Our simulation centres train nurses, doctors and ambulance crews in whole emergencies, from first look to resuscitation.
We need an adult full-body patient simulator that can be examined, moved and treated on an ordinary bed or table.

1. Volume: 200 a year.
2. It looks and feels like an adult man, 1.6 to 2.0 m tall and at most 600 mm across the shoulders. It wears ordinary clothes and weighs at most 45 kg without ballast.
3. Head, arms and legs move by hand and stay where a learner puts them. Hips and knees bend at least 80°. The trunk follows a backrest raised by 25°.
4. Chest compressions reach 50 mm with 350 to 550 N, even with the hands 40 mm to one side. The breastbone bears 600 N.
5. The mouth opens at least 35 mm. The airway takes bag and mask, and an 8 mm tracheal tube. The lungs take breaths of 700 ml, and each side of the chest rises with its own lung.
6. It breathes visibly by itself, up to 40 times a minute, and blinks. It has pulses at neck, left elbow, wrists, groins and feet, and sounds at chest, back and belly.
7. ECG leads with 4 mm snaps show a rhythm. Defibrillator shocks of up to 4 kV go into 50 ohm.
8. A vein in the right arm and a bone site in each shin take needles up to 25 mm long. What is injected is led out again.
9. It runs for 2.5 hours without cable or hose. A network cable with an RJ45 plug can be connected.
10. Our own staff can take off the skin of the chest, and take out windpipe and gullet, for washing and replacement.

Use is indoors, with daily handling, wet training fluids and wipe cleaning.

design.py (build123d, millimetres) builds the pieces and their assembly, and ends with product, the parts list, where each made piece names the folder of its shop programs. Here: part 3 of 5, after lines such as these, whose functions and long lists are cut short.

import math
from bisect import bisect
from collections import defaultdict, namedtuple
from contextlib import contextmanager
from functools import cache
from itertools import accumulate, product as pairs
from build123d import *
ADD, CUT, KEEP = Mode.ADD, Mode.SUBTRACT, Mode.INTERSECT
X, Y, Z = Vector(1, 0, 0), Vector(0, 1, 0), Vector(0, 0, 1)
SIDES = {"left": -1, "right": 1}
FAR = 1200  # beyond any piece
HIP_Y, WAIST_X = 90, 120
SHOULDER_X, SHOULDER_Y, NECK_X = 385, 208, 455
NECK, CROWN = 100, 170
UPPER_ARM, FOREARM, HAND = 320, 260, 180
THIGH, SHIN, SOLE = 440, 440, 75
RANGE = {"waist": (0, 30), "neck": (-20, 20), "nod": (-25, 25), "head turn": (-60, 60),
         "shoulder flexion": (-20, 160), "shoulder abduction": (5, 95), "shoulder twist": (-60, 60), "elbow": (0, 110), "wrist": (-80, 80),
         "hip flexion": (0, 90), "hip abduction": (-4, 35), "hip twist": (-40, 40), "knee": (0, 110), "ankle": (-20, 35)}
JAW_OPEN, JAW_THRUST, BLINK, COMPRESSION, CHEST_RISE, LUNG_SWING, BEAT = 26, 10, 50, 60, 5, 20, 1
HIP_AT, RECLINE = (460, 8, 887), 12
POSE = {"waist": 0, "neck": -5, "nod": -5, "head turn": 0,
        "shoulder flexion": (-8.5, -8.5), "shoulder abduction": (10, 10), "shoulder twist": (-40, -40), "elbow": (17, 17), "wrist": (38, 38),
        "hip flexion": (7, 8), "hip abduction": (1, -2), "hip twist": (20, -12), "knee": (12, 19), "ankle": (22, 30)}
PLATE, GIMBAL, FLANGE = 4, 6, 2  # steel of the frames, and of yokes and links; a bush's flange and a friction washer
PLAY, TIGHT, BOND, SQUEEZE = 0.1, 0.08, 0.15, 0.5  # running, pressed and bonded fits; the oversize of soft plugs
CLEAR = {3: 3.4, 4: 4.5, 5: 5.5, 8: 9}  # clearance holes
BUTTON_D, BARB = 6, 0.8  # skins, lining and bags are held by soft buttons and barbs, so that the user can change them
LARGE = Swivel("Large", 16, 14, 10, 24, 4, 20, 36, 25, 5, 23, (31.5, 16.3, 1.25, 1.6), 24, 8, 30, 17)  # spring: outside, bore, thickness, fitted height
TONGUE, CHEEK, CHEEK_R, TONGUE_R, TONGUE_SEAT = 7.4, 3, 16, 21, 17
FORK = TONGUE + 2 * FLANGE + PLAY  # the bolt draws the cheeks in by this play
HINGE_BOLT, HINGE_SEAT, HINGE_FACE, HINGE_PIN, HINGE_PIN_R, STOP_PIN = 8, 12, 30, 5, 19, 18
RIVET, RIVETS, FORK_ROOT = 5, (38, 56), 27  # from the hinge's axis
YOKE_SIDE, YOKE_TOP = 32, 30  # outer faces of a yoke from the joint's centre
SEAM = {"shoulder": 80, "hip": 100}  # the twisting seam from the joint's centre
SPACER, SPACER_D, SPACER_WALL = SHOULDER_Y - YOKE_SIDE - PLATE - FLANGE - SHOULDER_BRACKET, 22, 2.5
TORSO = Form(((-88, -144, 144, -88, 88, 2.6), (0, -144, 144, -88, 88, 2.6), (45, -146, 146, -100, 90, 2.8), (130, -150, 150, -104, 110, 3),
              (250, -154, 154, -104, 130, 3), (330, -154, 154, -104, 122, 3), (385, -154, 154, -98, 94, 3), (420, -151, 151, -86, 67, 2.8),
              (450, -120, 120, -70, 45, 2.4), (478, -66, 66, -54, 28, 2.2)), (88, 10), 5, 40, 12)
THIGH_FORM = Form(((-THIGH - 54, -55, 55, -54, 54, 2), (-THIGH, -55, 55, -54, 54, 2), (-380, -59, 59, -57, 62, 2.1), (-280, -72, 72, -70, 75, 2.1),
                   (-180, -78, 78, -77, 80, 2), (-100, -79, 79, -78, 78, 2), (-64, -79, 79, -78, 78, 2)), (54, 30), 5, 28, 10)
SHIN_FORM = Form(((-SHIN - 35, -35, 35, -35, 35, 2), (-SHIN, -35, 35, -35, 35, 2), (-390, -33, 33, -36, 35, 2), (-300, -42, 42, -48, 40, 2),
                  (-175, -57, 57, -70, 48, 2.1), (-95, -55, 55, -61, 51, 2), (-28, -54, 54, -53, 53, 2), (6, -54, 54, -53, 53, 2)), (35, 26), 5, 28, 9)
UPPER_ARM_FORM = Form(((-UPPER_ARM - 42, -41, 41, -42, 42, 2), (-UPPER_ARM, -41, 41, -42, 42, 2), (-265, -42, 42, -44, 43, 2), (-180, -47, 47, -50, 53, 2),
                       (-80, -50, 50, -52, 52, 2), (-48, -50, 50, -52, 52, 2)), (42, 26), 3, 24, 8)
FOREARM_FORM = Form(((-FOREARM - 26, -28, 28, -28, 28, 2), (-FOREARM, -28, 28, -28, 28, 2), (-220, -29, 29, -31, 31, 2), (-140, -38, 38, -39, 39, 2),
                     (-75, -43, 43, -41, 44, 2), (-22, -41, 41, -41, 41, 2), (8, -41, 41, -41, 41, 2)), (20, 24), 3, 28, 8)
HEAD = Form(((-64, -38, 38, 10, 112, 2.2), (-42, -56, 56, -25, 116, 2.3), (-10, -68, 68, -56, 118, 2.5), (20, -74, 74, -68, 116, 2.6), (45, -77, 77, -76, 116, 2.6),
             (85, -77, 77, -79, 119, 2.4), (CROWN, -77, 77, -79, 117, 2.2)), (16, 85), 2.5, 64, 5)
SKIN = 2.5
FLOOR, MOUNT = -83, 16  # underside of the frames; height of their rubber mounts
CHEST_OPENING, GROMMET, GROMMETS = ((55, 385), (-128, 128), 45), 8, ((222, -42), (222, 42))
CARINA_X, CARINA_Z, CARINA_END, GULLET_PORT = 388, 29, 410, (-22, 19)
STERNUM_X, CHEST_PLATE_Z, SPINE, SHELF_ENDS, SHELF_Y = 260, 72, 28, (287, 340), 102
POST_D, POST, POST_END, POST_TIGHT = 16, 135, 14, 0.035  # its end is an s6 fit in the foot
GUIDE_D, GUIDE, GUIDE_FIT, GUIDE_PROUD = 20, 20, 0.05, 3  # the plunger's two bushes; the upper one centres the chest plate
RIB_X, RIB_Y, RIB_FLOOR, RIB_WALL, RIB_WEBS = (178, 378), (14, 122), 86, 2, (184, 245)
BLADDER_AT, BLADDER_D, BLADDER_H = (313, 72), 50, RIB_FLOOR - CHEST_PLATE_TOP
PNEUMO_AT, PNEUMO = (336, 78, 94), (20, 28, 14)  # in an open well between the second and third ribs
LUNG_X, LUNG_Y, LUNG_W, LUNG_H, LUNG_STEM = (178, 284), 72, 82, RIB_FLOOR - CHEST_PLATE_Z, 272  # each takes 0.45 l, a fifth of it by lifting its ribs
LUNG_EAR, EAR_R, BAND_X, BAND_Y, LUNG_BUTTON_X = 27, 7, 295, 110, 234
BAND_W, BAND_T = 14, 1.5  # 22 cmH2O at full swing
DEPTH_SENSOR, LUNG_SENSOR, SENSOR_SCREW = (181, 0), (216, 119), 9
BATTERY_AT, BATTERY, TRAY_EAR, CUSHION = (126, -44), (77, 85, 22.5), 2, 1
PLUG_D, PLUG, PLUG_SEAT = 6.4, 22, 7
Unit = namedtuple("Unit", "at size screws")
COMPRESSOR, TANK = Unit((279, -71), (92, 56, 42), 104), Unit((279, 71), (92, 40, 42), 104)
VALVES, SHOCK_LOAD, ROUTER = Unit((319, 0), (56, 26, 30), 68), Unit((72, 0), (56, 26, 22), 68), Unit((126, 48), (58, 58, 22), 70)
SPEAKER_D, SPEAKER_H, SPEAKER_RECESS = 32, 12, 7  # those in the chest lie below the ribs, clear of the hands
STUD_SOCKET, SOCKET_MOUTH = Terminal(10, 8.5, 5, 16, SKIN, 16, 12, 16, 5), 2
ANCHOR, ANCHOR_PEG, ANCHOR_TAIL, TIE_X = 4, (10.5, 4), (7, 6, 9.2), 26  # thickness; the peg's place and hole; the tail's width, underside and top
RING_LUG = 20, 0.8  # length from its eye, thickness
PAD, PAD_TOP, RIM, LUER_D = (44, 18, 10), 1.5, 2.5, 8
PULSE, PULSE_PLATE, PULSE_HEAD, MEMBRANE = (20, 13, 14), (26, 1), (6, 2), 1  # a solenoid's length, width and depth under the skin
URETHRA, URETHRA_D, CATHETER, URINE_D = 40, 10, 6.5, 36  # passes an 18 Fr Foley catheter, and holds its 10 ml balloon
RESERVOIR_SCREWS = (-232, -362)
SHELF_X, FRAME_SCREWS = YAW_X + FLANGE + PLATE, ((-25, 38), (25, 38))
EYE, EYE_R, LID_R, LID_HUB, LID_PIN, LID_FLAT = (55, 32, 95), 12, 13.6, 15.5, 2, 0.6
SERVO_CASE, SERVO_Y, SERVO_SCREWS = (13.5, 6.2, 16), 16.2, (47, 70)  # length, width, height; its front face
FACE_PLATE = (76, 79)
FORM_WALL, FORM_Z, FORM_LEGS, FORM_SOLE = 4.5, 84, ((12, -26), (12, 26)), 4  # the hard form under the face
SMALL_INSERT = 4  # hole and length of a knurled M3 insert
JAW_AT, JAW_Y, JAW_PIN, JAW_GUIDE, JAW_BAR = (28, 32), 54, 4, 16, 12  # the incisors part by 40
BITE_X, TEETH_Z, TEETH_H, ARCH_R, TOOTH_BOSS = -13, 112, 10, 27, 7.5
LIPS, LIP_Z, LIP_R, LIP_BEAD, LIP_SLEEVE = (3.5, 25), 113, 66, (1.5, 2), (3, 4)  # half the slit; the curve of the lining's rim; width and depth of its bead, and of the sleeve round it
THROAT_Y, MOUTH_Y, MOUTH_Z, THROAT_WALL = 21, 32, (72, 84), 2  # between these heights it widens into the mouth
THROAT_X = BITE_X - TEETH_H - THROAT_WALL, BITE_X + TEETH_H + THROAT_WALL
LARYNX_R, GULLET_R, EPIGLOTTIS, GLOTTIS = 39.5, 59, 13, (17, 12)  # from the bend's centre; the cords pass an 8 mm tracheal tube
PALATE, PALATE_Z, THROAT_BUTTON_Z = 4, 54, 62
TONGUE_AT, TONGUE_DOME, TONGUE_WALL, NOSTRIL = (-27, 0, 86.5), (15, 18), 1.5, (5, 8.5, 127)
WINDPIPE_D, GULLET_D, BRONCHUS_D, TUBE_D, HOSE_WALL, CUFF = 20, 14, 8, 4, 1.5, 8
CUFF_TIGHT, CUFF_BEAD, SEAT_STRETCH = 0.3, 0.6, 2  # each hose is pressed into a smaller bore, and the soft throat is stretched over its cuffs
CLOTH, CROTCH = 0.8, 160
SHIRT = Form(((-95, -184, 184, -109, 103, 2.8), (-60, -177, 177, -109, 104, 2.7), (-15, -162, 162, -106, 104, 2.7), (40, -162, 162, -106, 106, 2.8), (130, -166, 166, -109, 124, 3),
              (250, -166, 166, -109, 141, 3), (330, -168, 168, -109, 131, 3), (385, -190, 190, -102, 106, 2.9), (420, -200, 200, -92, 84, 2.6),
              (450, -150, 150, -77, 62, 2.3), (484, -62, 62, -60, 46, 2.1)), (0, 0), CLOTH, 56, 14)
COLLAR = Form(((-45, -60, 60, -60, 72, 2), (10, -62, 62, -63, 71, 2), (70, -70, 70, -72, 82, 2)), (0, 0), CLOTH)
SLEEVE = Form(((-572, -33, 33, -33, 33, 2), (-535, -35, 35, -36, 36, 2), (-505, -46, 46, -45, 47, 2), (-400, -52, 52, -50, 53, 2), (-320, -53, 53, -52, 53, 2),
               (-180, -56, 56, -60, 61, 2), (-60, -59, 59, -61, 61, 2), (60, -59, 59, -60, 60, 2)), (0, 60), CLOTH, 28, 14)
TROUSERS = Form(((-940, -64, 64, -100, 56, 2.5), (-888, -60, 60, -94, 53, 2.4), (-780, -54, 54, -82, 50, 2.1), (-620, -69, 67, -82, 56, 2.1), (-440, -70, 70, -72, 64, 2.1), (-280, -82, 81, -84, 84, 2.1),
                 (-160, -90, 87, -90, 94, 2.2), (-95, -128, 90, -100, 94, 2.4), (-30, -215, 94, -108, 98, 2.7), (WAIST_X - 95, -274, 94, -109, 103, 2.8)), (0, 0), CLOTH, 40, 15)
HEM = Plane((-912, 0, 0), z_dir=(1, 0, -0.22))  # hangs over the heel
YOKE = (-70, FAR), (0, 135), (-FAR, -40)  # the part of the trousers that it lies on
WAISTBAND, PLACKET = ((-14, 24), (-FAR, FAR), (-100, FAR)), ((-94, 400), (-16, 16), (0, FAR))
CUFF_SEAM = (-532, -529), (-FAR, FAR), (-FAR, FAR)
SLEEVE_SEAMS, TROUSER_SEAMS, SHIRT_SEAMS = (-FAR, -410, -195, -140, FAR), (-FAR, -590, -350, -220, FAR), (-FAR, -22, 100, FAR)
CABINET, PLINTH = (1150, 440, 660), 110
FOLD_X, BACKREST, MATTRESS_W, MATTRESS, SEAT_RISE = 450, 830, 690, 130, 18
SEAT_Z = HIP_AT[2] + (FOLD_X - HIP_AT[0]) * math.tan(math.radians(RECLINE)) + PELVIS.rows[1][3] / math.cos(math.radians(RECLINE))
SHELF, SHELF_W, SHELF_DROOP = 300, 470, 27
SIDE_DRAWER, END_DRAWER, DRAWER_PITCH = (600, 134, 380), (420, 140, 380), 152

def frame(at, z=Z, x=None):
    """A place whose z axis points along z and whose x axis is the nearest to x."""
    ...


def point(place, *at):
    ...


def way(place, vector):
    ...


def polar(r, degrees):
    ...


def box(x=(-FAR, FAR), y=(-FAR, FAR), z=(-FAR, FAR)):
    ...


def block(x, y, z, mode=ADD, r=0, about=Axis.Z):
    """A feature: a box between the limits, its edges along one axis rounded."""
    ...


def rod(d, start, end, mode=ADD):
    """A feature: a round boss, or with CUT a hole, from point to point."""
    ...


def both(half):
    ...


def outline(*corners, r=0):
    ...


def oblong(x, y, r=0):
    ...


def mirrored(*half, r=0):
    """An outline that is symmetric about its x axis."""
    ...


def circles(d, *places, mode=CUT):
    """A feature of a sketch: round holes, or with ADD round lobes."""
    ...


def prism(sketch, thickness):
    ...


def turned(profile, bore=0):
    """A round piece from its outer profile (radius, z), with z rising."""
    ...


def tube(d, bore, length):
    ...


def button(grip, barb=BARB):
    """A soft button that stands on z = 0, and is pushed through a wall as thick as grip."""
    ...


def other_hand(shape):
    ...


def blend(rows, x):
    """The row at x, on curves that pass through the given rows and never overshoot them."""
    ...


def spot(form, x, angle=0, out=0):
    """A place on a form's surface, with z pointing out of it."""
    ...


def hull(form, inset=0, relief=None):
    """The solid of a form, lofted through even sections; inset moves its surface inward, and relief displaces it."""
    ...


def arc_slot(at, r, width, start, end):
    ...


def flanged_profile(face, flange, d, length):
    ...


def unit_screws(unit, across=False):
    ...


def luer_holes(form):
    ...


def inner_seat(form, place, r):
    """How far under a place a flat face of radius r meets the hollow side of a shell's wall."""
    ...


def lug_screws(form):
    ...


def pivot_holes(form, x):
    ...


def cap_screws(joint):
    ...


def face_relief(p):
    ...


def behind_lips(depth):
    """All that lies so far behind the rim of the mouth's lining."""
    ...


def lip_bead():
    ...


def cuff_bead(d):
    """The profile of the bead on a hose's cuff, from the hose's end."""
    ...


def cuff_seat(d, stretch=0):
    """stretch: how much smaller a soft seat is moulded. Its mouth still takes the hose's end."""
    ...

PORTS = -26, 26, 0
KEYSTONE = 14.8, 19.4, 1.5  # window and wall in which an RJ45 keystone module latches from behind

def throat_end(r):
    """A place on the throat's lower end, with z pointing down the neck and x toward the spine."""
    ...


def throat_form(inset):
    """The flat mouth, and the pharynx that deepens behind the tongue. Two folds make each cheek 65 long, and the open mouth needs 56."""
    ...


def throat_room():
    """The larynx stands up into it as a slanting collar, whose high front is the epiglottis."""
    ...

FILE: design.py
SPIGOTS = (LARYNX_R, WINDPIPE_D), (GULLET_R, GULLET_D)


def throat_solid():
    """Lines the mouth too: the bead on its rim lies in the face skin's sleeve. Its roof is buttoned to the palate."""
    with BuildPart() as part:
        add(throat_form(0))
        add(behind_lips(0), mode=KEEP)
        add(lip_bead())
        for r, hose in SPIGOTS:
            rod(hose + 2 * THROAT_WALL, point(throat_end(r), 0, 0, -1), point(throat_end(r), 0, 0, CUFF))
        add(frame((THROAT_X[1], 0, THROAT_BUTTON_Z), X) * button(PALATE))
    return part.part


def tooth_screws():
    """Across the head and toward the face: the screws that hold the teeth through the lining."""
    return [(y, z + TEETH_Z - ARCH_R) for y, z in (polar(ARCH_R - 4, a) for a in (45, 135))]


def throat_bores():
    """The seats of windpipe and gullet. The wall that is left round the glottis makes the vocal cords."""
    with BuildPart() as part:
        for r, hose in SPIGOTS:
            add(throat_end(r) * cuff_seat(hose, SEAT_STRETCH))
        rod(GULLET_D - SEAT_STRETCH - 2, point(throat_end(GULLET_R), 0, 0, -THROAT_WALL), throat_end(GULLET_R).position)
        with BuildSketch(Plane(throat_end(LARYNX_R))):
            Ellipse(GLOTTIS[0] / 2, GLOTTIS[1] / 2)
        extrude(amount=-THROAT_WALL)
    return part.part


def make_throat():
    with BuildPart() as part:
        add(throat_solid())
        add([throat_room(), throat_bores()], mode=CUT)
        for at in tooth_screws():
            rod(BUTTON_D - SQUEEZE, (THROAT_X[0], *at), (THROAT_X[1], *at), CUT)
    return part.part


def tongue_form(inset):
    with BuildPart() as part:
        with BuildSketch(Plane(TONGUE_AT)):
            Ellipse(*(size - inset for size in TONGUE_DOME))
            add(oblong(both(FAR), (0, FAR)), mode=KEEP)
        revolve(axis=Axis(TONGUE_AT, X))
    return part.part


def make_tongue():
    """A hollow dome on the mouth's floor. It goes with the jaw, and a blade or an airway presses it flat."""
    with BuildPart() as part:
        add(tongue_form(0))
        add(tongue_form(TONGUE_WALL), mode=CUT)
        add(throat_form(THROAT_WALL), mode=KEEP)
        rod(2, TONGUE_AT, Vector(TONGUE_AT) + X * 2 * TONGUE_DOME[0], CUT)  # lets its air out
    return part.part


def hose_way(r, port, *between):
    """On the torso: the points from the carina's seat up the neck to the throat's, and the directions at both ends."""
    seat = AT["torso"].inverse() * AT["head"] * throat_end(r)
    return [Vector(CARINA_END - CUFF, *port), Vector(CARINA_END + 1, *port), *between, point(seat, 0, 0, CUFF + 1), seat.position], (X, way(seat, -Z))


def windpipe_way():
    return hose_way(LARYNX_R, (0, CARINA_Z), Vector(NECK_X, 0, TONGUE_R + WINDPIPE_D / 2 + 2))


def gullet_way():
    return hose_way(GULLET_R, GULLET_PORT, Vector(NECK_X + 10, GULLET_PORT[0], GULLET_PORT[1] - 1), Vector(NECK_X + 55, -8, 16))


def stretch_hose(d, points, ends):
    """A corrugated hose with a beaded cuff at each end; its folds are not drawn."""
    line = Edge.make_spline(points[1:-1], tangents=ends)
    with BuildPart() as part:
        with BuildSketch(Plane(frame(points[0], ends[0], Z))):
            Circle(d / 2)
            Circle(d / 2 - HOSE_WALL, mode=CUT)
        sweep(path=Wire([Edge.make_line(*points[:2]), line, Edge.make_line(*points[-2:])]))
        for end in (frame(points[0], ends[0]), frame(points[-1], -ends[1])):
            add(end * turned(cuff_bead(d), d - HOSE_WALL))
    return part.part


def arch(outer, inner):
    """A dental arch in the plane across the head."""
    with BuildSketch() as sketch:
        circles(2 * outer, (0, TEETH_Z - ARCH_R), mode=ADD)
        if inner:
            circles(2 * inner, (0, TEETH_Z - ARCH_R))
        add(oblong(both(FAR), (TEETH_Z - ARCH_R, FAR)), mode=KEEP)
    return sketch.sketch


def make_teeth():
    """Stands on its gum at z = 0."""
    with BuildPart() as part:
        extrude(arch(ARCH_R, ARCH_R - 5), TEETH_H - 0.05)
        with BuildSketch(Plane.XY.offset(3)):
            with Locations((0, TEETH_Z - ARCH_R)):
                with PolarLocations(ARCH_R, 9, 18, 162):
                    Rectangle(3, 0.8)
        extrude(amount=TEETH_H, mode=CUT)
        for at in tooth_screws():
            rod(TOOTH_BOSS, (*at, 0), (*at, SMALL_INSERT + 3))
            rod(SMALL_INSERT, (*at, 0), (*at, SMALL_INSERT + 1.5), CUT)
    return part.part


def gum_plate(side, inner):
    """The upper (1) or lower (-1) gum. The lining is buttoned over its two spigots, and the teeth are screwed against them."""
    x = THROAT_X[side > 0]
    with BuildPart() as part:
        extrude(Plane.YZ.offset(x) * arch(ARCH_R + 1, inner), side * PALATE)
        add(behind_lips(LIP_SLEEVE[1] + 0.3), mode=KEEP)
        for at in tooth_screws():
            rod(BUTTON_D, (x, *at), (x - side * THROAT_WALL, *at))
            rod(CLEAR[3], (x + side * PALATE, *at), (x - side * THROAT_WALL, *at), CUT)
    return part.part


def make_jaw():
    """A closed ring: the bar on its hinge's axis takes the fingers' squeeze on its angles. The chin backs the skin under a mask's rim."""
    (x, z), gum = JAW_AT, THROAT_X[0]
    with BuildPart() as part:
        with BuildSketch(Plane.YZ.offset(gum - PALATE + 0.5)):
            add(oblong(both(MOUTH_Y + 8), (TEETH_Z - ARCH_R, 130)))
            circles(2 * (ARCH_R - 5), (0, TEETH_Z - ARCH_R))
        extrude(amount=-18)
        add(hull(HEAD, SKIN + PLAY, face_relief), mode=KEEP)
        add(gum_plate(-1, ARCH_R - 9))
        for at in tooth_screws():
            rod(6.6, (gum - PALATE, *at), (gum - 30, *at), CUT)
            rod(CLEAR[3], (gum, *at), (gum - PALATE, *at), CUT)
        rod(JAW_BAR, (x, 1 - JAW_Y, z), (x, JAW_Y - 1, z))
        for s in (-1, 1):
            extrude(Plane.YZ.offset(gum - 5) * outline((s * 26, 88), (s * 38, 88), (s * 46, 62), (s * 42, 58), (s * 26, 83)), -12)
            for height, y, middle in ((gum - 13, 45, 62), (-8, JAW_Y, 52), (x - JAW_GUIDE - 5, JAW_Y, z), (x + 7, JAW_Y, z)):
                with BuildSketch(Plane.YZ.offset(height)):
                    add(oblong((s * (y - 5), s * y), (middle - 8, middle + 8)))
            loft(ruled=True)
            for pin in (x, x - JAW_GUIDE):
                rod(SMALL_INSERT, (pin, s * (JAW_Y - SMALL_INSERT - 1.5), z), (pin, s * JAW_Y, z), CUT)
    return part.part


VOICE_X = 24


def servo_pocket():
    (x, _, z), (length, width, _) = EYE, SERVO_CASE
    return (x - width / 2 - PLAY, x - width / 2 + length + PLAY), both(SERVO_Y), (z - width / 2, z + width)


def make_face_frame():
    """Carries eyes, lids, servos, voice speaker, upper teeth, throat, jaw and face form. Two deep webs take the push of a blade or a mask past the speaker."""
    (x, y, z), (back, front), gum = EYE, FACE_PLATE, THROAT_X[1]
    side, slot = JAW_Y + 0.4, JAW_PIN + 3 * PLAY
    with BuildPart() as part:
        block((SHELF_X, SHELF_X + 4), both(side + 3), (37, back - 3))
        block((SHELF_X, SHELF_X + 4), both(50), (31, front))
        for s in (-1, 1):
            block((SHELF_X, SHELF_X + 4), (s * 22, s * 49), (46, back - 5), CUT, 4, Axis.X)
        extrude(Pos(0, 0, back) * mirrored((gum, 20), (40, 20), (48, 50.5), (SHELF_X + 4, 50.5)), front - back)
        add(gum_plate(1, 0))
        block((gum, gum + PALATE), both(20), (PALATE_Z, TEETH_Z - ARCH_R))
        rod(BUTTON_D + 2 * PLAY, (gum, 0, THROAT_BUTTON_Z), (gum + PALATE, 0, THROAT_BUTTON_Z), CUT)
        for along, across in FORM_LEGS:
            s = math.copysign(1, across)
            extrude(Plane.YZ.offset(along) * outline((s * 19, front - 20), (across + s * 5, front - 8), (across + s * 5, front), (s * 19, front)), 5, both=True)
            rod(SMALL_INSERT, (along, across, front), (along, across, front - SMALL_INSERT - 1.5), CUT)
        rod(SPEAKER_D, (VOICE_X, 0, back), (VOICE_X, 0, front), CUT)
        for s in (-1, 1):
            web = outline((gum, PALATE_Z), (SHELF_X + 1, PALATE_Z), (SHELF_X + 1, front), (40, front), (gum + PALATE, 96), (gum, 96))
            rib = outline((SHELF_X + 1, 31), (SHELF_X + 12, 38), (SHELF_X + 12, 60), (SHELF_X + 1, front))
            extrude(Plane.XZ.offset(s * 18.5) * (web + rib), 1.5, both=True)
            with BuildSketch(Plane.XZ.offset(-s * (side + 1.5))):
                add(oblong((JAW_AT[0] - JAW_GUIDE - 6, JAW_AT[0] + 12), (JAW_AT[1] - 12.5, JAW_AT[1] + JAW_THRUST + 7), 3))
                add(oblong((JAW_AT[0] + 4, SHELF_X + 2), (37, 57), 2))
                opened = Vector(JAW_AT) + Vector(polar(JAW_GUIDE, 180 + JAW_OPEN))
                with Locations(*(Vector(pin) + Y * JAW_THRUST / 2 for pin in (JAW_AT, (JAW_AT[0] - JAW_GUIDE, JAW_AT[1]), opened))):
                    SlotCenterToCenter(JAW_THRUST, slot, rotation=90, mode=CUT)
                for thrust in (0, JAW_THRUST):
                    add(arc_slot((JAW_AT[0], JAW_AT[1] + thrust), JAW_GUIDE, slot, 180, 180 + JAW_OPEN), mode=CUT)
            extrude(amount=1.5, both=True)
            outer = y + LID_HUB + 0.3
            block((x - 3, x + 3), (s * outer, s * (outer + 3)), (back, z + 2.2), r=1, about=Axis.Y)
            rod(LID_PIN + BOND, (x, s * outer, z), (x, s * (outer + 3), z), CUT)
            rod(5, (x, s * y, back), (x, s * y, front), CUT)
        block((x - 5, x + 5), both(SERVO_Y - 3), (back, z))
        block((SERVO_SCREWS[0] - 4, SERVO_SCREWS[1] + 4), both(4), (back + 1, z + SERVO_CASE[1] / 2 - PLAY), r=2)
        block(*servo_pocket(), CUT)
        for at in SERVO_SCREWS:
            rod(2.4, (at, 0, z - 6), (at, 0, z + 4), CUT)
        for across, ahead in FRAME_SCREWS:
            rod(CLEAR[4], (SHELF_X, across, ahead), (SHELF_X + 4, across, ahead), CUT)
    return part.part


def make_face_form():
    """Backs the skin of nose bridge and cheeks, down past the corners of the mouth, where a mask's rim bears. It stands on two legs and on the servo clamp."""
    (floor, roof), eye_x, front = THROAT_X, EYE[0], FACE_PLATE[1]
    plan = mirrored((floor - 1, 70), (eye_x - 16, 70), (eye_x - 16, 25), (eye_x - 7, 15), (eye_x + 24, 15), r=3)
    with BuildPart() as part:
        extrude(Pos(0, 0, FORM_Z) * (plan - oblong((-FAR, roof + LIP_SLEEVE[0] + 1), both(MOUTH_Y + LIP_SLEEVE[0] + 2), 9)), NOSTRIL[2] - FORM_Z)
        add(hull(HEAD, SKIN + FORM_WALL), mode=CUT)
        block((eye_x - 1, eye_x + 9), both(3), (EYE[2] + SERVO_CASE[1] / 2 + 2, NOSTRIL[2]))
        for at in FORM_LEGS:
            rod(10, (*at, front), (*at, NOSTRIL[2]))
            rod(6.4, (*at, front + FORM_SOLE), (*at, NOSTRIL[2]), CUT)
            rod(CLEAR[3], (*at, front), (*at, front + FORM_SOLE), CUT)
        add(hull(HEAD, SKIN + PLAY, face_relief), mode=KEEP)
    return part.part


def make_servo_clamp():
    with BuildPart() as part:
        with BuildSketch():
            add(oblong((SERVO_SCREWS[0] - 4, SERVO_SCREWS[1] + 4), both(10), 4))
            circles(CLEAR[3], *[(x, 0) for x in SERVO_SCREWS])
        extrude(amount=2)
    return part.part


def make_right_eyelid():
    """Drawn open, round the eye's centre. Its inner hub is keyed to the flat of the servo's shaft."""
    with BuildPart() as part:
        Sphere(LID_R)
        extrude(Plane.XZ * outline((0, 0), polar(30, -5), polar(30, 65)), 20, both=True, mode=KEEP)
        rod(6, (0, -LID_HUB, 0), (0, LID_HUB, 0))
        Sphere(EYE_R + 0.4, mode=CUT)
        rod(LID_PIN + 3 * PLAY, (0, 0, 0), (0, LID_HUB, 0), CUT)
        with BuildSketch(Plane.XZ):
            Circle((LID_PIN + BOND) / 2)
            add(oblong((LID_FLAT + BOND / 2, LID_PIN), both(LID_PIN)), mode=CUT)
        extrude(amount=LID_HUB, mode=CUT)
    return part.part


def make_left_eyelid():
    return other_hand(make_right_eyelid())


# ================================================================ bought parts
CAP_HEAD = {3: 5.5, 4: 7, 5: 8.5, 8: 13}
BUTTON_HEAD = {3: (5.7, 1.65), 4: (7.6, 2.2), 5: (9.5, 2.75), 8: (14, 4.4)}
HEX_KEY = {3: 2.5, 4: 3, 5: 4, 8: 6}


def hexagon(flats, z0, z1, mode=ADD):
    extrude(Pos(0, 0, z0) * outline(*(polar(flats / math.sqrt(3), 60 * k) for k in range(6))), z1 - z0, mode=mode)


def socket_screw(profile, key, depth):
    with BuildPart() as part:
        add(turned(profile))
        hexagon(key, profile[-1][1] - depth, profile[-1][1], CUT)
    return part.part


def make_cap_screw(d, length):
    return socket_screw(((d / 2, -length), (d / 2, 0), (CAP_HEAD[d] / 2, 0), (CAP_HEAD[d] / 2, d)), HEX_KEY[d], d / 2)


def make_button_screw(d, length):
    head, high = BUTTON_HEAD[d]
    return socket_screw(((d / 2, -length), (d / 2, 0), (head / 2, 0), (head * 0.45, high * 0.4), (head / 4, high)), d * 0.6, high / 2)


def make_countersunk_screw(d, length):
    return socket_screw(((d / 2, -length), (d / 2, -0.62 * d), (1.12 * d, 0)), d * 0.6, d * 0.4)


def make_set_screw(d, length):
    return socket_screw(((0.35 * d, -length), (d / 2, 0.15 * d - length), (d / 2, 0)), d / 2, d / 2)


def make_jaw_pin():
    """Its shoulder bears on the insert at z = 0."""
    return socket_screw(((1.5, -SMALL_INSERT), (1.5, 0), (JAW_PIN / 2, 0), (JAW_PIN / 2, 4), (3.5, 4), (3.5, 7)), 2, 2)


def make_insert(d, length):
    return turned((((d + 1) / 2, -length), ((d + 1) / 2, 0)), d)


def make_tapping_screw(d, length):
    with BuildPart() as part:
        add(turned(((d / 10, -length), (d / 2, 0.8 * d - length), (d / 2, 0), (0.94 * d, 0), (0.94 * d, d / 2), (0.64 * d, 0.8 * d))))
        block(both(d / 2), both(0.4), (d / 3, d), CUT)
        block(both(0.4), both(d / 2), (d / 3, d), CUT)
    return part.part


def make_nut(d, flats, high, collar=0):
    with BuildPart() as part:
        hexagon(flats, 0, high)
        if collar:
            rod(flats - 1, (0, 0, high), (0, 0, high + collar))
        rod(d, (0, 0, 0), (0, 0, high + collar), CUT)
    return part.part


def make_dowel(d, length):
    return turned(((d * 0.4, 0), (d / 2, d / 10), (d / 2, length - d / 10), (d * 0.4, length)))


def make_rivet():
    grip = FORK + 2 * CHEEK
    return turned(((1.5, -grip - 3), (3.5, -grip - 1.7), (4.35, -grip), (RIVET / 2, -grip), (RIVET / 2, 0), (4.35, 0), (3.5, 1.7), (1.5, 3)))


def make_disc_spring(outside, bore, thickness, fitted):
    with BuildPart() as part:
        revolve(Plane.XZ * outline((outside / 2, 0), (outside / 2, thickness), (bore / 2, fitted), (bore / 2, fitted - thickness)), Axis.Z)
    return part.part


HINGE_SPRING = 18, 8.2, 1, 1.2


def make_standoff(d, length):
    with BuildPart() as part:
        hexagon(CAP_HEAD[d], 0, length)
        rod(d, (0, 0, 0), (0, 0, -6))
        rod(d, (0, 0, length), (0, 0, length - 2.25 * d), CUT)
    return part.part


def make_guide_bush():
    r = (GUIDE_D + GUIDE_FIT) / 2
    return turned(((r - 0.4, 0), (r, 0.6), (r, GUIDE - 0.6), (r - 0.4, GUIDE)), POST_D + GUIDE_FIT)


def make_rubber_mount():
    return tube(18, CLEAR[5], MOUNT)


def make_speaker(d=SPEAKER_D, high=SPEAKER_H):
    """In its perforated cup, which is bonded into its seat; the face lies at z = 0."""
    r = (d - PLAY) / 2
    with BuildPart() as part:
        add(turned(((r - 1, -high), (r, 1 - high), (r, -1), (r - 3, 0))))
        with BuildSketch():
            circles(3, (0, 0), *[polar(d / 4, 60 * k) for k in range(6)], mode=ADD)
        extrude(amount=-1.5, mode=CUT)
    return part.part


def unit_base(unit):
    block(both(unit.screws / 2 + 5), both(7), (0, 3), r=3)
    for x in both(unit.screws / 2):
        rod(CLEAR[4], (x, 0, 0), (x, 0, 3), CUT)


def make_compressor():
    length, width, high = COMPRESSOR.size
    with BuildPart() as part:
        unit_base(COMPRESSOR)
        rod(38, (-length / 2, 0, 21), (8, 0, 21))
        block((8, length / 2), both(width / 2 - 6), (2, high), r=5)
        rod(6, (36, 0, high - 7), (36, width / 2, high - 7))
    return part.part

def make_air_tank():
    length, d, high = TANK.size
    with BuildPart() as part:
        rod(d, (-length / 2, 0, high - d / 2), (length / 2, 0, high - d / 2))
        fillet(part.edges().filter_by(GeomType.CIRCLE), 12)
        unit_base(TANK)
    return part.part


def make_valve_block():
    length, width, high = VALVES.size
    with BuildPart() as part:
        unit_base(VALVES)
        block(both(length / 2), both(width / 2), (0, 14))
        for x in range(-22, 23, 11):
            block((x - 5, x + 5), both(width / 2 - 2), (14, high), r=1)
    return part.part


def make_shock_load():
    length, width, high = SHOCK_LOAD.size
    with BuildPart() as part:
        unit_base(SHOCK_LOAD)
        block(both(length / 2), both(width / 2), (0, high))
        for y in range(-9, 10, 6):
            block(both(length / 2), (y - 1, y + 1), (high - 3, high), CUT)
    return part.part


def make_router():
    with BuildPart() as part:
        block(both(ROUTER.size[0] / 2), both(ROUTER.size[1] / 2), (0, ROUTER.size[2]), r=6)
        unit_base(ROUTER)
    return part.part


def make_battery():
    with BuildPart() as part:
        block(both(BATTERY[0] / 2), both(BATTERY[1] / 2), (0, BATTERY[2]), r=3)
    return part.part


def make_sensor():
    with BuildPart() as part:
        block(both(5), (-6, 13), (0, 2))
        block(both(4), both(5), (2, 6))
        rod(CLEAR[3], (0, SENSOR_SCREW, 0), (0, SENSOR_SCREW, 2), CUT)
    return part.part


def lung_fold(z):
    block([x - LUNG_STEM for x in LUNG_X], both(LUNG_W / 2), (z, z + LUNG_H / 2), r=3, about=None)


def make_lung_bag():
    """The lower fold, and the threaded stem."""
    with BuildPart() as part:
        lung_fold(0)
        add(turned(((5, -20), (5, -11), (6, -11), (6, 0))))
    return part.part


def make_lung_bag_top():
    with BuildPart() as part:
        lung_fold(LUNG_H / 2)
        add(Pos(LUNG_BUTTON_X - LUNG_STEM, 0, LUNG_H) * button(RIB_WALL))
    return part.part


def make_compliance_band():
    with BuildPart() as part:
        with BuildSketch(Plane.XZ):
            add(oblong(both(5 + BAND_T), (-BAND_T, 2 * PLATE + BAND_T), BAND_T))
            add(oblong(both(5), (0, 2 * PLATE)), mode=CUT)
        extrude(amount=BAND_W / 2, both=True)
    return part.part


def make_rise_bladder():
    """The lower fold and the threaded air stem."""
    r = BLADDER_D / 2
    return turned(((6, -14), (6, 0), (r - 5, 0), (r, BLADDER_H / 4), (r - 5, BLADDER_H / 2)))


def make_rise_bladder_top():
    r = BLADDER_D / 2
    with BuildPart() as part:
        add(turned(((r - 5, BLADDER_H / 2), (r, BLADDER_H * 3 / 4), (r - 5, BLADDER_H))))
        add(Pos(0, 0, BLADDER_H) * button(RIB_WALL))
    return part.part


def make_pneumothorax_bladder():
    with BuildPart() as part:
        block(both(PNEUMO[0] / 2), both(PNEUMO[1] / 2), (0, PNEUMO[2]), r=4, about=None)
    return part.part


def make_stomach_bag():
    with BuildPart() as part:
        block(both(36), both(32), (0, 14), r=6, about=None)
    return part.part


def make_reservoir():
    half = (RESERVOIR_SCREWS[0] - RESERVOIR_SCREWS[1]) / 2
    with BuildPart() as part:
        block(both(half - 8), both(30), (0, 40), r=10, about=None)
        unit_base(Unit(None, None, 2 * half))
    return part.part


def make_pulse_solenoid():
    (length, width, depth), (plate, thick) = PULSE, PULSE_PLATE
    with BuildPart() as part:
        block(both(length / 2), both(width / 2), (-depth, -PULSE_HEAD[1]))
        block(both(plate / 2), both(width / 2), (-PULSE_HEAD[1] - thick, -PULSE_HEAD[1]))
        rod(3 + PLAY, (0, 0, 0), (0, 0, -4), CUT)
        rod(PULSE_HEAD[0] + PLAY, (0, 0, -4), (0, 0, 2 - depth), CUT)
    return part.part


def make_pulse_plunger():
    r, high = PULSE_HEAD[0] / 2, PULSE_HEAD[1]
    return turned(((r, 2 - PULSE[2]), (r, -4 - BEAT), (1.5, -4 - BEAT), (1.5, -high), (r, -high), (r, -0.8), (r - 1.2, 0)))


def make_luer_port():
    """Its mouth is the 6% cone of ISO 80369-7."""
    with BuildPart() as part:
        add(turned((((LUER_D - BOND) / 2, -12), ((LUER_D - BOND) / 2, 0), (7, 0), (6.5, 1)), 2))
        add(turned(((1.9, -7), (2.14, 1))), mode=CUT)
    return part.part


def make_catheter_valve():
    return turned(flanged_profile(URETHRA_D + 4, 3, URETHRA_D + SQUEEZE, 8), CATHETER)


def make_urinary_bladder():
    """The urethra ends at z = 0."""
    with BuildPart() as part:
        for wall, mode in ((0, ADD), (1.5, CUT)):
            with Locations((0, 0, -URETHRA - URINE_D / 2)):
                Sphere(URINE_D / 2 - wall, mode=mode)
            rod(URETHRA_D - 2 * wall, (0, 0, 0), (0, 0, -URETHRA - 4), mode)
    return part.part


def make_grommet():
    return turned(((5.5, -1.5), (5.5, 0), (GROMMET / 2, 0), (GROMMET / 2, PLATE), (5.5, PLATE), (5.5, PLATE + 1.5)), 5)


def make_relief_valve():
    return turned(((BRONCHUS_D / 2, -7), (BRONCHUS_D / 2, 0), (7, 0), (7, 8), (5, 10)), 5)


def make_coupling():
    return turned(((3, -18), (3, -11), (6, -11), (6, 0), (8.5, 0), (8.5, 9), (7, 11)), 4)


def make_power_button():
    return turned(((4, -18), (4, -12), (6, -12), (6, 0), (8, 0), (7, 2), (4.5, 2), (4.5, 3.5)))


def make_supply_jack():
    return turned(((3.25, -13), (3.25, -8), (4, -8), (4, 0), (5, 0), (5, 2)), 5.6)


def make_network_socket():
    """A keystone module with a nose of 14.5 x 16. Its fixed hook and its sprung latch each take the panel's wall between a barb and a shoulder."""
    y, wall = KEYSTONE[1] / 2 - PLAY, KEYSTONE[2] + PLAY
    with BuildPart() as part:
        block(both(7.25), both(8), (-24, 8))
        for s in (-1, 1):
            extrude(Plane.YZ * outline((0, 5), (s * 8, 5), (s * (y + 0.7), 0), (s * y, 0), (s * y, -wall), (s * (y + 1.5), -wall), (s * (y + 1.5), -4), (0, -4)), 5, both=True)
        block(both(5.9), both(4.2), (-6, 8), CUT)
    return part.part


def make_ring_lug():
    length, thickness = RING_LUG
    with BuildPart() as part:
        rod(10, (0, 0, 0), (0, 0, thickness))
        block((0, length / 2 + 1), both(2), (0, thickness))
        rod(5, (length / 2, 0, thickness / 2), (length, 0, thickness / 2))
        rod(5.3, (0, 0, 0), (0, 0, thickness), CUT)
    return part.part


def make_cable_tie():
    """Drawn shut round an anchor's tail and the lead on it."""
    width, under, top = ANCHOR_TAIL
    with BuildPart() as part:
        block(both(1.25), both(width / 2 + 1), (under - 1, top + 4.4), r=1, about=Axis.X)
        block(both(2), both(2), (top + 3.6, top + 7))
        block(both(FAR), both(width / 2), (under, top + 3.4), CUT)
    return part.part


def make_loom_socket():
    """Its flange bears on the plate at z = 0."""
    with BuildPart() as part:
        add(turned(((2.5, -12), (2.5, -9), (PLUG_SEAT / 2, -9), (PLUG_SEAT / 2, 0), (4.5, 0), (4.5, 1))))
        rod(4.5, (0, 0, 1), (0, 0, -7), CUT)
        rod(5.3, (0, 0, -3), (0, 0, -5), CUT)
    return part.part


def make_loom_plug():
    return turned(((2.2, -7), (2.2, -5), (2.6, -3), (2.2, -3), (2.2, 1), (PLUG_D / 2, 1), (PLUG_D / 2, PLUG - 6), (2, PLUG)))


def make_eye():
    with BuildPart() as part:
        Sphere(EYE_R)
        rod(5, (0, 0, 0), (0, 0, FACE_PLATE[0] - EYE[2]))
    return part.part


def make_lid_servo():
    """Its output's axis is z, and its front face lies at z = 0."""
    length, width, high = SERVO_CASE
    with BuildPart() as part:
        block((-width / 2, length - width / 2), both(width / 2), (-high, 0), r=0.5)
        rod(LID_PIN + PLAY, (0, 0, -5), (0, 0, 0), CUT)
    return part.part


def make_lid_rotor():
    with BuildPart() as part:
        rod(LID_PIN, (0, 0, PLAY - 5), (0, 0, 3.2))
        block((LID_FLAT, LID_PIN), both(LID_PIN), (0, 5), CUT)
    return part.part


def angle(joint, side=0):
    return POSE[joint][side > 0] if side else POSE[joint]


def turned_over(side):
    """A left gimbal is a right one, turned over."""
    return Rot(180 * (side < 0), 0, 0)


AT = {"pelvis": Location(HIP_AT, (0, -RECLINE, 0))}
AT["torso"] = AT["pelvis"] * Pos(WAIST_X, 0, 0) * Rot(0, -angle("waist"), 0)
AT["neck"] = AT["torso"] * Pos(NECK_X, 0, 0) * Rot(0, -angle("neck"), 0)
AT["skull pivot"] = AT["neck"] * Pos(NECK, 0, 0) * Rot(0, -angle("nod"), 0)
AT["head"] = AT["skull pivot"] * Rot(angle("head turn"), 0, 0)
for hand, s in SIDES.items():
    for joint, parent, centre, limb in (("shoulder", "torso", (SHOULDER_X, s * SHOULDER_Y, 0), "upper arm"), ("hip", "pelvis", (0, s * HIP_Y, 0), "thigh")):
        AT[f"{hand} {joint} yoke"] = AT[parent] * Pos(centre) * Rot(0, angle(f"{joint} flexion", s), 0)
        AT[f"{hand} {joint}"] = AT[f"{hand} {joint} yoke"] * Rot(0, 0, -s * angle(f"{joint} abduction", s))
        AT[f"{hand} {limb}"] = AT[f"{hand} {joint}"] * Rot(-s * angle(f"{joint} twist", s), 0, 0)
    AT[f"{hand} forearm"] = AT[f"{hand} upper arm"] * Pos(-UPPER_ARM, 0, 0) * Rot(0, angle("elbow", s), 0)
    AT[f"{hand} hand"] = AT[f"{hand} forearm"] * Pos(-FOREARM, 0, 0) * Rot(s * angle("wrist", s), 0, 0)
    AT[f"{hand} shin"] = AT[f"{hand} thigh"] * Pos(-THIGH, 0, 0) * Rot(0, -angle("knee", s), 0)
    AT[f"{hand} foot"] = AT[f"{hand} shin"] * Pos(-SHIN, 0, 0) * Rot(0, -angle("ankle", s), 0)


def creased(p, depth, folds, pitch):
    """Slanting folds, which only stand out from a garment's form."""
    turn = math.atan2(p.Y, p.Z)
    wave = math.sin(folds * turn + p.X / pitch + 1.5 * math.sin(p.X / 70)) * math.sin(turn * 2 - p.X / 110)
    return p + Vector(0, p.Y, p.Z).normalized() * depth * wave * wave


def within(value, low, high, fade):
    """1 between the limits, falling smoothly to 0 outside them."""
    return (1 + math.cos(math.pi * min(max(low - value, value - high, 0) / fade, 1))) / 2


def draped(p, drawn_on, body, form, x, over=0):
    """Lets the top of a garment down onto the link that it lies on, between the limits x."""
    to_link = AT[body].inverse() * AT[drawn_on]
    q, up = point(to_link, *p), way(AT[body].inverse(), Z)
    share = within(q.X, *x, 60) * within(math.degrees(math.atan2(q.Y, q.Z) - math.atan2(up.Y, up.Z)), -12, 12, 55)
    if not share:
        return p
    y0, y1, z0, z1, _ = blend(form.rows, q.X)
    turn = math.atan2((2 * q.Y - y0 - y1) / (y1 - y0), (2 * q.Z - z0 - z1) / (z1 - z0))
    return p + ((to_link.inverse() * spot(form, q.X, math.degrees(turn), over + CLOTH)).position - p) * share


def shirt_relief(p):
    p = creased(p, 7 * max(math.sin(math.pi * min((p.X - SHIRT.rows[0][0]) / 465, 1)), 0) * min(max((p.Z + 80) / 60, 0), 1), 5, 60)
    for x in ((105, 135), (362, 388)):
        p = draped(p, "torso", "torso", TORSO, x, SKIN)
    return p


def sleeve_relief(p):
    bend = math.tan(math.radians(angle("elbow", 1))) * max(-UPPER_ARM - p.X, 0)
    p = creased(p, 4 * min(max(-p.X / 100, 0), max((p.X + 540) / 40, 0), 1), 2, 30) + Z * bend
    p = draped(p, "right upper arm", "right upper arm", UPPER_ARM_FORM, (-190, -130))
    return draped(p, "right upper arm", "right forearm", FOREARM_FORM, (-170, -80))


@cache
def trouser_relief(hand):
    """Carries a trouser leg along that leg's bones. Both are drawn as right ones."""
    joints = [(AT["pelvis"].inverse() * AT[f"{hand} {name}"]).position for name in ("foot", "shin", "thigh")]
    line = [(j.X, abs(j.Y), j.Z) for a, b in zip(joints, joints[1:]) for j in (a, a * 0.75 + b * 0.25)]
    crotch, side = polar(CROTCH, sum(POSE["hip flexion"]) / 2), SIDES[hand]
    line += [(-crotch[0], HIP_Y + 1, crotch[1]), (0, HIP_Y, 0), (WAIST_X, HIP_Y, 0)]

    def relief(p):
        outside = min(max((p.Y + 60) / 40, 0), 1)
        p = creased(p, 7 * min(max((-60 - p.X) / 150, 0), 1) * outside, 3, 90) + Vector(0, *blend(line, p.X))
        p = draped(Vector(p.X, side * p.Y, p.Z), "pelvis", f"{hand} thigh", THIGH_FORM, (-400, -280))
        p = draped(p, "pelvis", f"{hand} shin", SHIN_FORM, (-330, -135))
        return Vector(p.X, side * p.Y, p.Z)
    return relief


def garment(form, relief, band=None):
    """band: the room in which the cloth is three layers thick."""
    with BuildPart() as part:
        add(hull(form, 0, relief))
        if band:
            add(hull(form, -2 * CLOTH, relief) & box(*band))
        add(hull(form, form.wall, relief), mode=CUT)
    return part.part


def panel_of(cloth, room, hand="right"):
    with BuildPart() as part:
        add(cloth)
        add(room, mode=KEEP)
    return part.part if hand == "right" else other_hand(part.part)


@cache
def trouser_leg(hand):
    return garment(TROUSERS, trouser_relief(hand), WAISTBAND)


def make_trouser_panel(hand, k):
    x = TROUSER_SEAMS[k:k + 2]
    return panel_of(trouser_leg(hand), box(x, (0, FAR)) - box(*YOKE) if x[1] > -CROTCH else box(x) & HEM.location * box(z=(0, FAR)), hand)


def make_trouser_yoke(hand):
    return panel_of(trouser_leg(hand), box(*YOKE), hand)


ARM_ON_TORSO = AT["torso"].inverse() * AT["right upper arm"]
NECK_ON_TORSO = AT["torso"].inverse() * AT["neck"]


@cache
def sleeve():
    with BuildPart() as part:
        add(garment(SLEEVE, sleeve_relief, CUFF_SEAM))
        add(ARM_ON_TORSO.inverse() * hull(SHIRT, 0, shirt_relief), mode=CUT)
    return part.part


def make_sleeve_panel(hand, k):
    return panel_of(sleeve(), box(SLEEVE_SEAMS[k:k + 2]), hand)


@cache
def shirt():
    armhole = ARM_ON_TORSO * hull(SLEEVE, CLOTH, sleeve_relief)
    with BuildPart() as part:
        add(garment(SHIRT, shirt_relief, PLACKET))
        for opening in (armhole, armhole.mirror(Plane.XZ), NECK_ON_TORSO * hull(COLLAR)):
            add(opening, mode=CUT)
    return part.part


def make_shirt_panel(k):
    return panel_of(shirt(), box(SHIRT_SEAMS[k:k + 2]))


def make_shirt_collar():
    with BuildPart() as part:
        add(garment(COLLAR, None))
        extrude(Plane.XZ * outline((-50, 90), (22, 90), (58, -30), (58, -90), (22, -90), (22, 20)), FAR, both=True, mode=KEEP)
    return part.part


# ================================================================ the examination table that it lies on
def drawers():
    for z in range(PLINTH, PLINTH + 3 * DRAWER_PITCH, DRAWER_PITCH):
        yield "Table side drawer", SIDE_DRAWER, frame((CABINET[0] - SIDE_DRAWER[0] / 2, -CABINET[1] / 2, z), -Y, X)
        yield "Table end drawer", END_DRAWER, frame((0, 0, z), -X, -Y)


def drawer_box(width, high, deep):
    return Pos(0, 0, -deep) * prism(oblong(both(width / 2 - 15), (10, high - 10)), deep)


def make_table_cabinet():
    length, width, high = CABINET
    with BuildPart() as part:
        extrude(Plane.XZ * outline((45, 0), (length, 0), (length, high), (0, high), (0, PLINTH), (45, PLINTH - 20)), width / 2, both=True)
        add([place * drawer_box(*size) for _, size, place in drawers()], mode=CUT)
    return part.part


def make_table_drawer(width, high, deep):
    with BuildPart() as part:
        block(both(width / 2), (0, high), (0, 12), r=3)
        add(drawer_box(width, high, deep))
        block(both(width / 2 - 18), (13, high), (3 - deep, 0), CUT)
    return part.part


def make_table_top():
    """Seat, backrest and leg shelf under their sheet, which hangs over the cabinet."""
    def along(start, length, slope, down=0):
        return tuple(Vector(start) + Vector(polar(length, slope)) + Vector(polar(down, slope - 90)))[:2]

    fold, edge, hem = (FOLD_X, SEAT_Z), (-15, SEAT_Z - 12), CABINET[2] - 60
    with BuildPart() as part:
        extrude(Plane.XZ * outline((-35, SEAT_Z + SEAT_RISE), fold, along(fold, BACKREST, RECLINE), along(fold, BACKREST, RECLINE, MATTRESS), (FOLD_X + 160, hem), (-35, hem)), MATTRESS_W / 2, both=True)
        fillet(part.edges(), 35)
        with BuildPart():
            extrude(Plane.XZ * outline(along(edge, 40, SHELF_DROOP, 12), along(edge, -SHELF, SHELF_DROOP), along(edge, -SHELF, SHELF_DROOP, 90), along(edge, 40, SHELF_DROOP, 110)), SHELF_W / 2, both=True)
            fillet(edges(), 35)
        block((0, CABINET[0]), both(CABINET[1] / 2), (0, CABINET[2]), CUT)
    return part.part


# ================================================================ putting it together
# Swivel and terminal nuts, stop screws, jaw pins and the screws of chest plate and rubber mounts go in with threadlocker, and pressed pins with retaining compound;
PLACES, BODIES, STEPS = defaultdict(list), {"pelvis": []}, [[]]
JOINS, JOINTS, STOPS, BENDS, SLINGS, SPRINGS, DRIVES = ([] for _ in range(7))
FLIP, ACROSS = Rot(180, 0, 0), Rot(0, 0, -90)


def step(names, place, path):
    """One step of the order. path: moves in place's axes, from the seat outward; a number is a move along z."""
    moves = [way(place, move if isinstance(move, tuple) else (0, 0, move)) for move in path if not isinstance(move, str)]
    how = {"path": moves} if len(moves) > 1 else {"from": moves[0].normalized(), "travel": moves[0].length} if moves else {"in_place": path[0]} if path else {}
    STEPS[-1].append({"put": names, **how})


def copy(piece, body, place):
    PLACES[piece].append(place)
    BODIES.setdefault(body, []).append(f"{piece}-{len(PLACES[piece])}")
    return BODIES[body][-1]


def fit(piece, body, place, *path, **joins):
    """Places a copy on a body, as the next step. joins: how it is joined, and to which copy."""
    name = copy(piece, body, place)
    step([name], place, path)
    JOINS.extend([name, other, how] for how, other in joins.items())
    return name


@contextmanager
def group(name, place, *path):
    """What is fitted inside is built aside, and then goes in as one."""
    STEPS.append([])
    yield
    steps = STEPS.pop()
    STEPS[-1].append({"group": name, "steps": steps})
    step([f"@{name}"], place, path)


def joint(name, kind, on, moves, place, axis, span, **more):
    JOINTS.append({"name": name, "type": kind, "on": on, "moves": moves, "at": place.position, "axis": way(place, axis), "range": span, **more})


def friction_joint(kind, hand, on, moves, axis, rubbing, meeting):
    name, span = f"{hand} {kind}".strip(), [a - angle(kind, SIDES.get(hand, 0)) for a in RANGE[kind]]
    first = {f"{hand} {other}": a for other, a in CLEAR_FIRST.get(kind, {}).items()}
    joint(name, "hinge", on, moves, AT[moves], axis, span, holds_by="hand" if kind in SINKS_BACK else rubbing, **{"after": first} if first else {})
    STOPS.extend({"joint": name, "at": a, "between": meeting} for a in span)


# At most, a large swivel rubs with 12 N m for each disc spring, and a small one with 5; the nuts set less. A hinge rubs with 3.3 N m for each disc spring of 815 N:
# the knee with 10 against the 7 of a level lower leg, the neck with 6.6 against the head's 4.
# A hip's flexion rubs with 48 against the leg's 27, and its abduction with 24 against 15.5.
# The trunk weighs 60 N m on the waist, so it sinks back onto the mattress.
SINKS_BACK = ("waist",)
CLEAR_FIRST = {"knee": {"hip flexion": 60, "hip abduction": 15}, "hip twist": {"hip flexion": 35, "hip abduction": 15}, "hip abduction": {"hip flexion": 35}, "wrist": {"shoulder flexion": 30},
               "elbow": {"shoulder flexion": 30, "shoulder twist": 40}, "shoulder twist": {"shoulder flexion": 60}, "shoulder abduction": {"shoulder flexion": 60}}


def fit_bush(size, body, place, plate):
    return fit(f"{size.name} bush", body, place, -20, press=plate)


def fit_stop_screw(size, body, place, *path):
    return fit(f"Cap screw M{size.stop}x6", body, place * Pos(size.stop_r, 0, 0), 20, *path)


def fit_nut(size, body, place, *path, plate=PLATE, keys=1, springs=1):
    """Friction washer, keyed washers, nested disc springs and the nut that sets a swivel's stiffness. The keyed washers keep the joint's turning off the nut."""
    z, (thickness, fitted) = FLANGE + plate, size.spring[2:]
    for piece, high in (("friction washer", FLANGE), *[("keyed washer", FLANGE)] * keys, *[("disc spring", thickness)] * (springs - 1), ("disc spring", fitted), ("nut", 0)):
        fit(f"{size.name} {piece}", body, place * Pos(0, 0, z), *path)
        z += high


def fit_swivel_end(size, body, place, bone_copy):
    """The keyed disc on a bone's end (TIG welded), its stop screw and its spindle, which goes in through the bone's window."""
    fit(f"{size.name} keyed disc", body, place * Pos(0, 0, -PLATE), 20, weld=bone_copy)
    sideways = tuple(way(place.inverse() * AT[body], (0, 60, 0)))
    fit(f"{size.name} spindle", body, place * Pos(0, 0, -PLATE), -size.length - 0.5, sideways)
    return fit_stop_screw(size, body, place)


def fit_fork(piece, body, place, pins=(HINGE_PIN_R,)):
    """Two cheeks riveted on, and the stop pins between them. place: the hinge's axis is its z."""
    cheeks = [fit(piece, body, place * Pos(0, 0, z), 20 * side) for side, z in ((1, FORK / 2), (-1, -FORK / 2 - CHEEK))]
    for x in RIVETS:
        fit("Rivet", body, place * Pos(x, 0, FORK / 2 + CHEEK), 30)
    return cheeks[0], *(fit("Stop pin", body, place * Pos(x, 0, -STOP_PIN / 2), 25, press=cheeks[0]) for x in pins)


def fit_hinge_bushes(body, place, tongue):
    return [fit("Hinge bush", body, side * Pos(0, 0, -TONGUE / 2 - FLANGE), -20, press=tongue) for side in (place * FLIP, place)][0]


def fit_hinge_bolt(body, place, travel, *onward, springs=1):
    """The disc springs lie nested, so that their forces add up."""
    out, path = FORK / 2 + CHEEK, (travel / 2 if onward else travel, *((x, -y, -z) for x, y, z in onward))
    thickness, fitted = HINGE_SPRING[2:]
    fit("Button screw M8x35" if springs > 2 else "Button screw M8x30", body, place * Pos(0, 0, out), travel, *onward)
    for k in range(springs):
        fit("Hinge disc spring", body, place * FLIP * Pos(0, 0, out + k * thickness), *path)
    fit("Lock nut", body, place * FLIP * Pos(0, 0, out + (springs - 1) * thickness + fitted), *path)


def fit_limb_shell(piece, body, form, screw="Button screw M4x12"):
    shell = fit(piece, body, AT[body], (-500, 0, 0))
    for place in lug_screws(form):
        fit(screw, body, AT[body] * place, 20)
    return shell


def fit_pivot_caps(body, form, x, shell):
    for place, _ in pivot_holes(form, x):
        fit("Pivot cap", body, AT[body] * place * Pos(0, 0, -0.2) * Rot(0, -2, 0), 20, press=shell)


def fit_pulse_solenoid(name, body, place, travel, **joins):
    unit = [copy("Pulse solenoid", body, place), copy("Pulse plunger", f"{name} pulse", place)]
    step(unit, place, [travel])
    JOINS.extend([unit[0], holder, how] for how, holder in joins.items())
    joint(f"{name} pulse", "slide", body, f"{name} pulse", place, Z, [0, BEAT])
    STOPS.extend({"joint": f"{name} pulse", "at": end, "between": unit} for end in (0, BEAT))
    DRIVES.append({"joint": f"{name} pulse", "by": unit, "rated": 1, "peak": 3, "speed": 100})


def fit_pulse(name, body, place, holder):
    with group(f"{name} pulse pad", place, 30):
        fit_pulse_solenoid(name, body, place * Pos(0, 0, PAD_TOP - MEMBRANE), -15, snap=fit("Pulse pad", body, place, press=holder))


def fit_needle_site(body, form, x, shell):
    place = AT[body] * spot(form, x)
    with group(f"{body} needle site", place, 45):
        fit("Catch cup", body, place, -15, snap=fit("Needle pad", body, place, press=shell))
    for port, _ in luer_holes(form):
        fit("Luer port", body, AT[body] * port, 20, glue=shell)


def fit_stud_socket(place):
    """The lug is crimped to its lead beforehand; nothing is soldered in the shell."""
    inward = AT["torso"] * place * FLIP
    seat = inward * Pos(0, 0, inner_seat(TORSO, place, STUD_SOCKET.head / 2))
    fit("Stud socket", "torso", inward, -25)
    out = [tuple(way(inward.inverse() * AT["torso"], move)) for move in (X * STERNUM_X - point(place, 0, 0, -40), Z * 200)]  # through the chest's opening
    anchor = fit("Socket anchor", "torso", seat, 30, *out)
    fit("Terminal nut", "torso", seat * Pos(0, 0, ANCHOR), 20)
    fit("Ring lug", "torso", inward * Pos(0, 0, STUD_SOCKET.length), 20)
    fit("Button screw M5x8", "torso", inward * Pos(0, 0, STUD_SOCKET.length + RING_LUG[1]), 20)
    fit("Cable tie", "torso", seat * Pos(TIE_X, 0, 0), "tied", tie=anchor)


def fit_panel(piece, body, shell, floor, screws, ports):
    floor = AT[body] * floor
    for place in screws:
        fit("Shell insert", body, AT[body] * place, 20, press=shell)
    with group(piece.lower(), floor, 60):
        cup = fit(piece, body, AT[body])
        for x, (port, nut) in zip(PORTS, ports):
            fit(port, body, floor * Pos(x, 0, 0), 45)
            fit(nut, body, floor * Pos(x, 0, -2) * FLIP, 25)
        if piece == "Power panel":
            fit("Network socket", body, floor, -20, snap=cup)
    for place in screws:
        fit("Button screw M4x8", body, AT[body] * place * Pos(0, 0, 2), 20)


def fit_unit(piece, unit, z, across=False):
    name = fit(piece, "torso", AT["torso"] * Pos(*unit.at, z) * Rot(0, 0, 90 * across), 250)
    for at in unit_screws(unit, across):
        fit("Cap screw M4x8", "torso", AT["torso"] * Pos(*at, z + 3), 250)
    return name


def fit_loom_sockets(places, z):
    sockets = {}
    for name, at in places.items():
        place = AT["torso"] * Pos(*at, z)
        sockets[name] = fit("Loom socket", "torso", place * Pos(0, 0, PLATE), 20), place * Pos(0, 0, PLATE)
        fit("Socket nut", "torso", place * FLIP, 15)
    return sockets


def fit_gimbal(kind, hand, limb, twist_screw):
    """Link, yoke and cap on a finished limb. Gives the place of the flexion swivel, and the plate that rubs there."""
    side, body, yoke_body = SIDES[hand], f"{hand} {kind}", f"{hand} {kind} yoke"
    own, yokes = AT[body] * turned_over(side), AT[yoke_body] * turned_over(side)
    twist, abduction = twist_place(kind, hand, limb), own * frame((0, 0, YOKE_TOP + FLANGE), -Z, -X)
    flexion = yokes * frame((0, -YOKE_SIDE, 0), -Y, -X)
    with group(f"{body} link", twist, 40):
        link_copy = fit(f"{kind.title()} link", body, own * frame((PLATE + FLANGE - SEAM[kind], 0, 0), X, Z))
        twist_bush = fit_bush(LARGE, body, twist, link_copy)
        abduction_screw = fit_stop_screw(LARGE, body, abduction)
    disc = f"Large keyed disc-{len(PLACES['Large keyed disc'])}"
    fit_nut(LARGE, f"{hand} {limb}", twist, 150, plate=GIMBAL)
    with group(yoke_body, own, (0, 0, -8), (90, 0, 0)):
        yoke_copy = rubbing = fit(f"{kind.title()} yoke", yoke_body, yokes * frame((0, 0, YOKE_TOP), -Z, -Y))
        head = flexion * Pos(0, 0, -GIMBAL)
        if kind == "shoulder":  # TIG welded on a keyed mandrel
            spacer = fit("Shoulder spacer", yoke_body, flexion, 20, weld=yoke_copy)
            rubbing = fit("Shoulder stop disc", yoke_body, flexion * Pos(0, 0, SPACER), 20, weld=spacer)
            flexion = flexion * Pos(0, 0, SPACER + PLATE)
        abduction_bush = fit_bush(LARGE, yoke_body, abduction, yoke_copy)
        fit(f"{kind.title()} spindle", yoke_body, head, -120)
    fit("Large spindle", body, abduction * Pos(0, 0, -GIMBAL), -40)
    fit_nut(LARGE, body, abduction, 18, (-70, 0, 0), plate=GIMBAL, springs=2 if kind == "hip" else 1)
    fit(f"{kind.title()} cap", body, own, (160, 0, 0))
    for place in cap_screws(kind):
        fit("Button screw M4x8", body, own * place, 20)
    friction_joint(f"{kind} abduction", hand, yoke_body, body, (0, 0, -side), [abduction_bush, link_copy], [abduction_screw, yoke_copy])
    friction_joint(f"{kind} twist", hand, body, f"{hand} {limb}", (-side, 0, 0), [twist_bush, disc], [twist_screw, link_copy])
    return flexion, rubbing


def twist_place(kind, hand, limb):
    return AT[f"{hand} {limb}"] * frame((PLATE - SEAM[kind], 0, 0), X, Y * SIDES[hand])
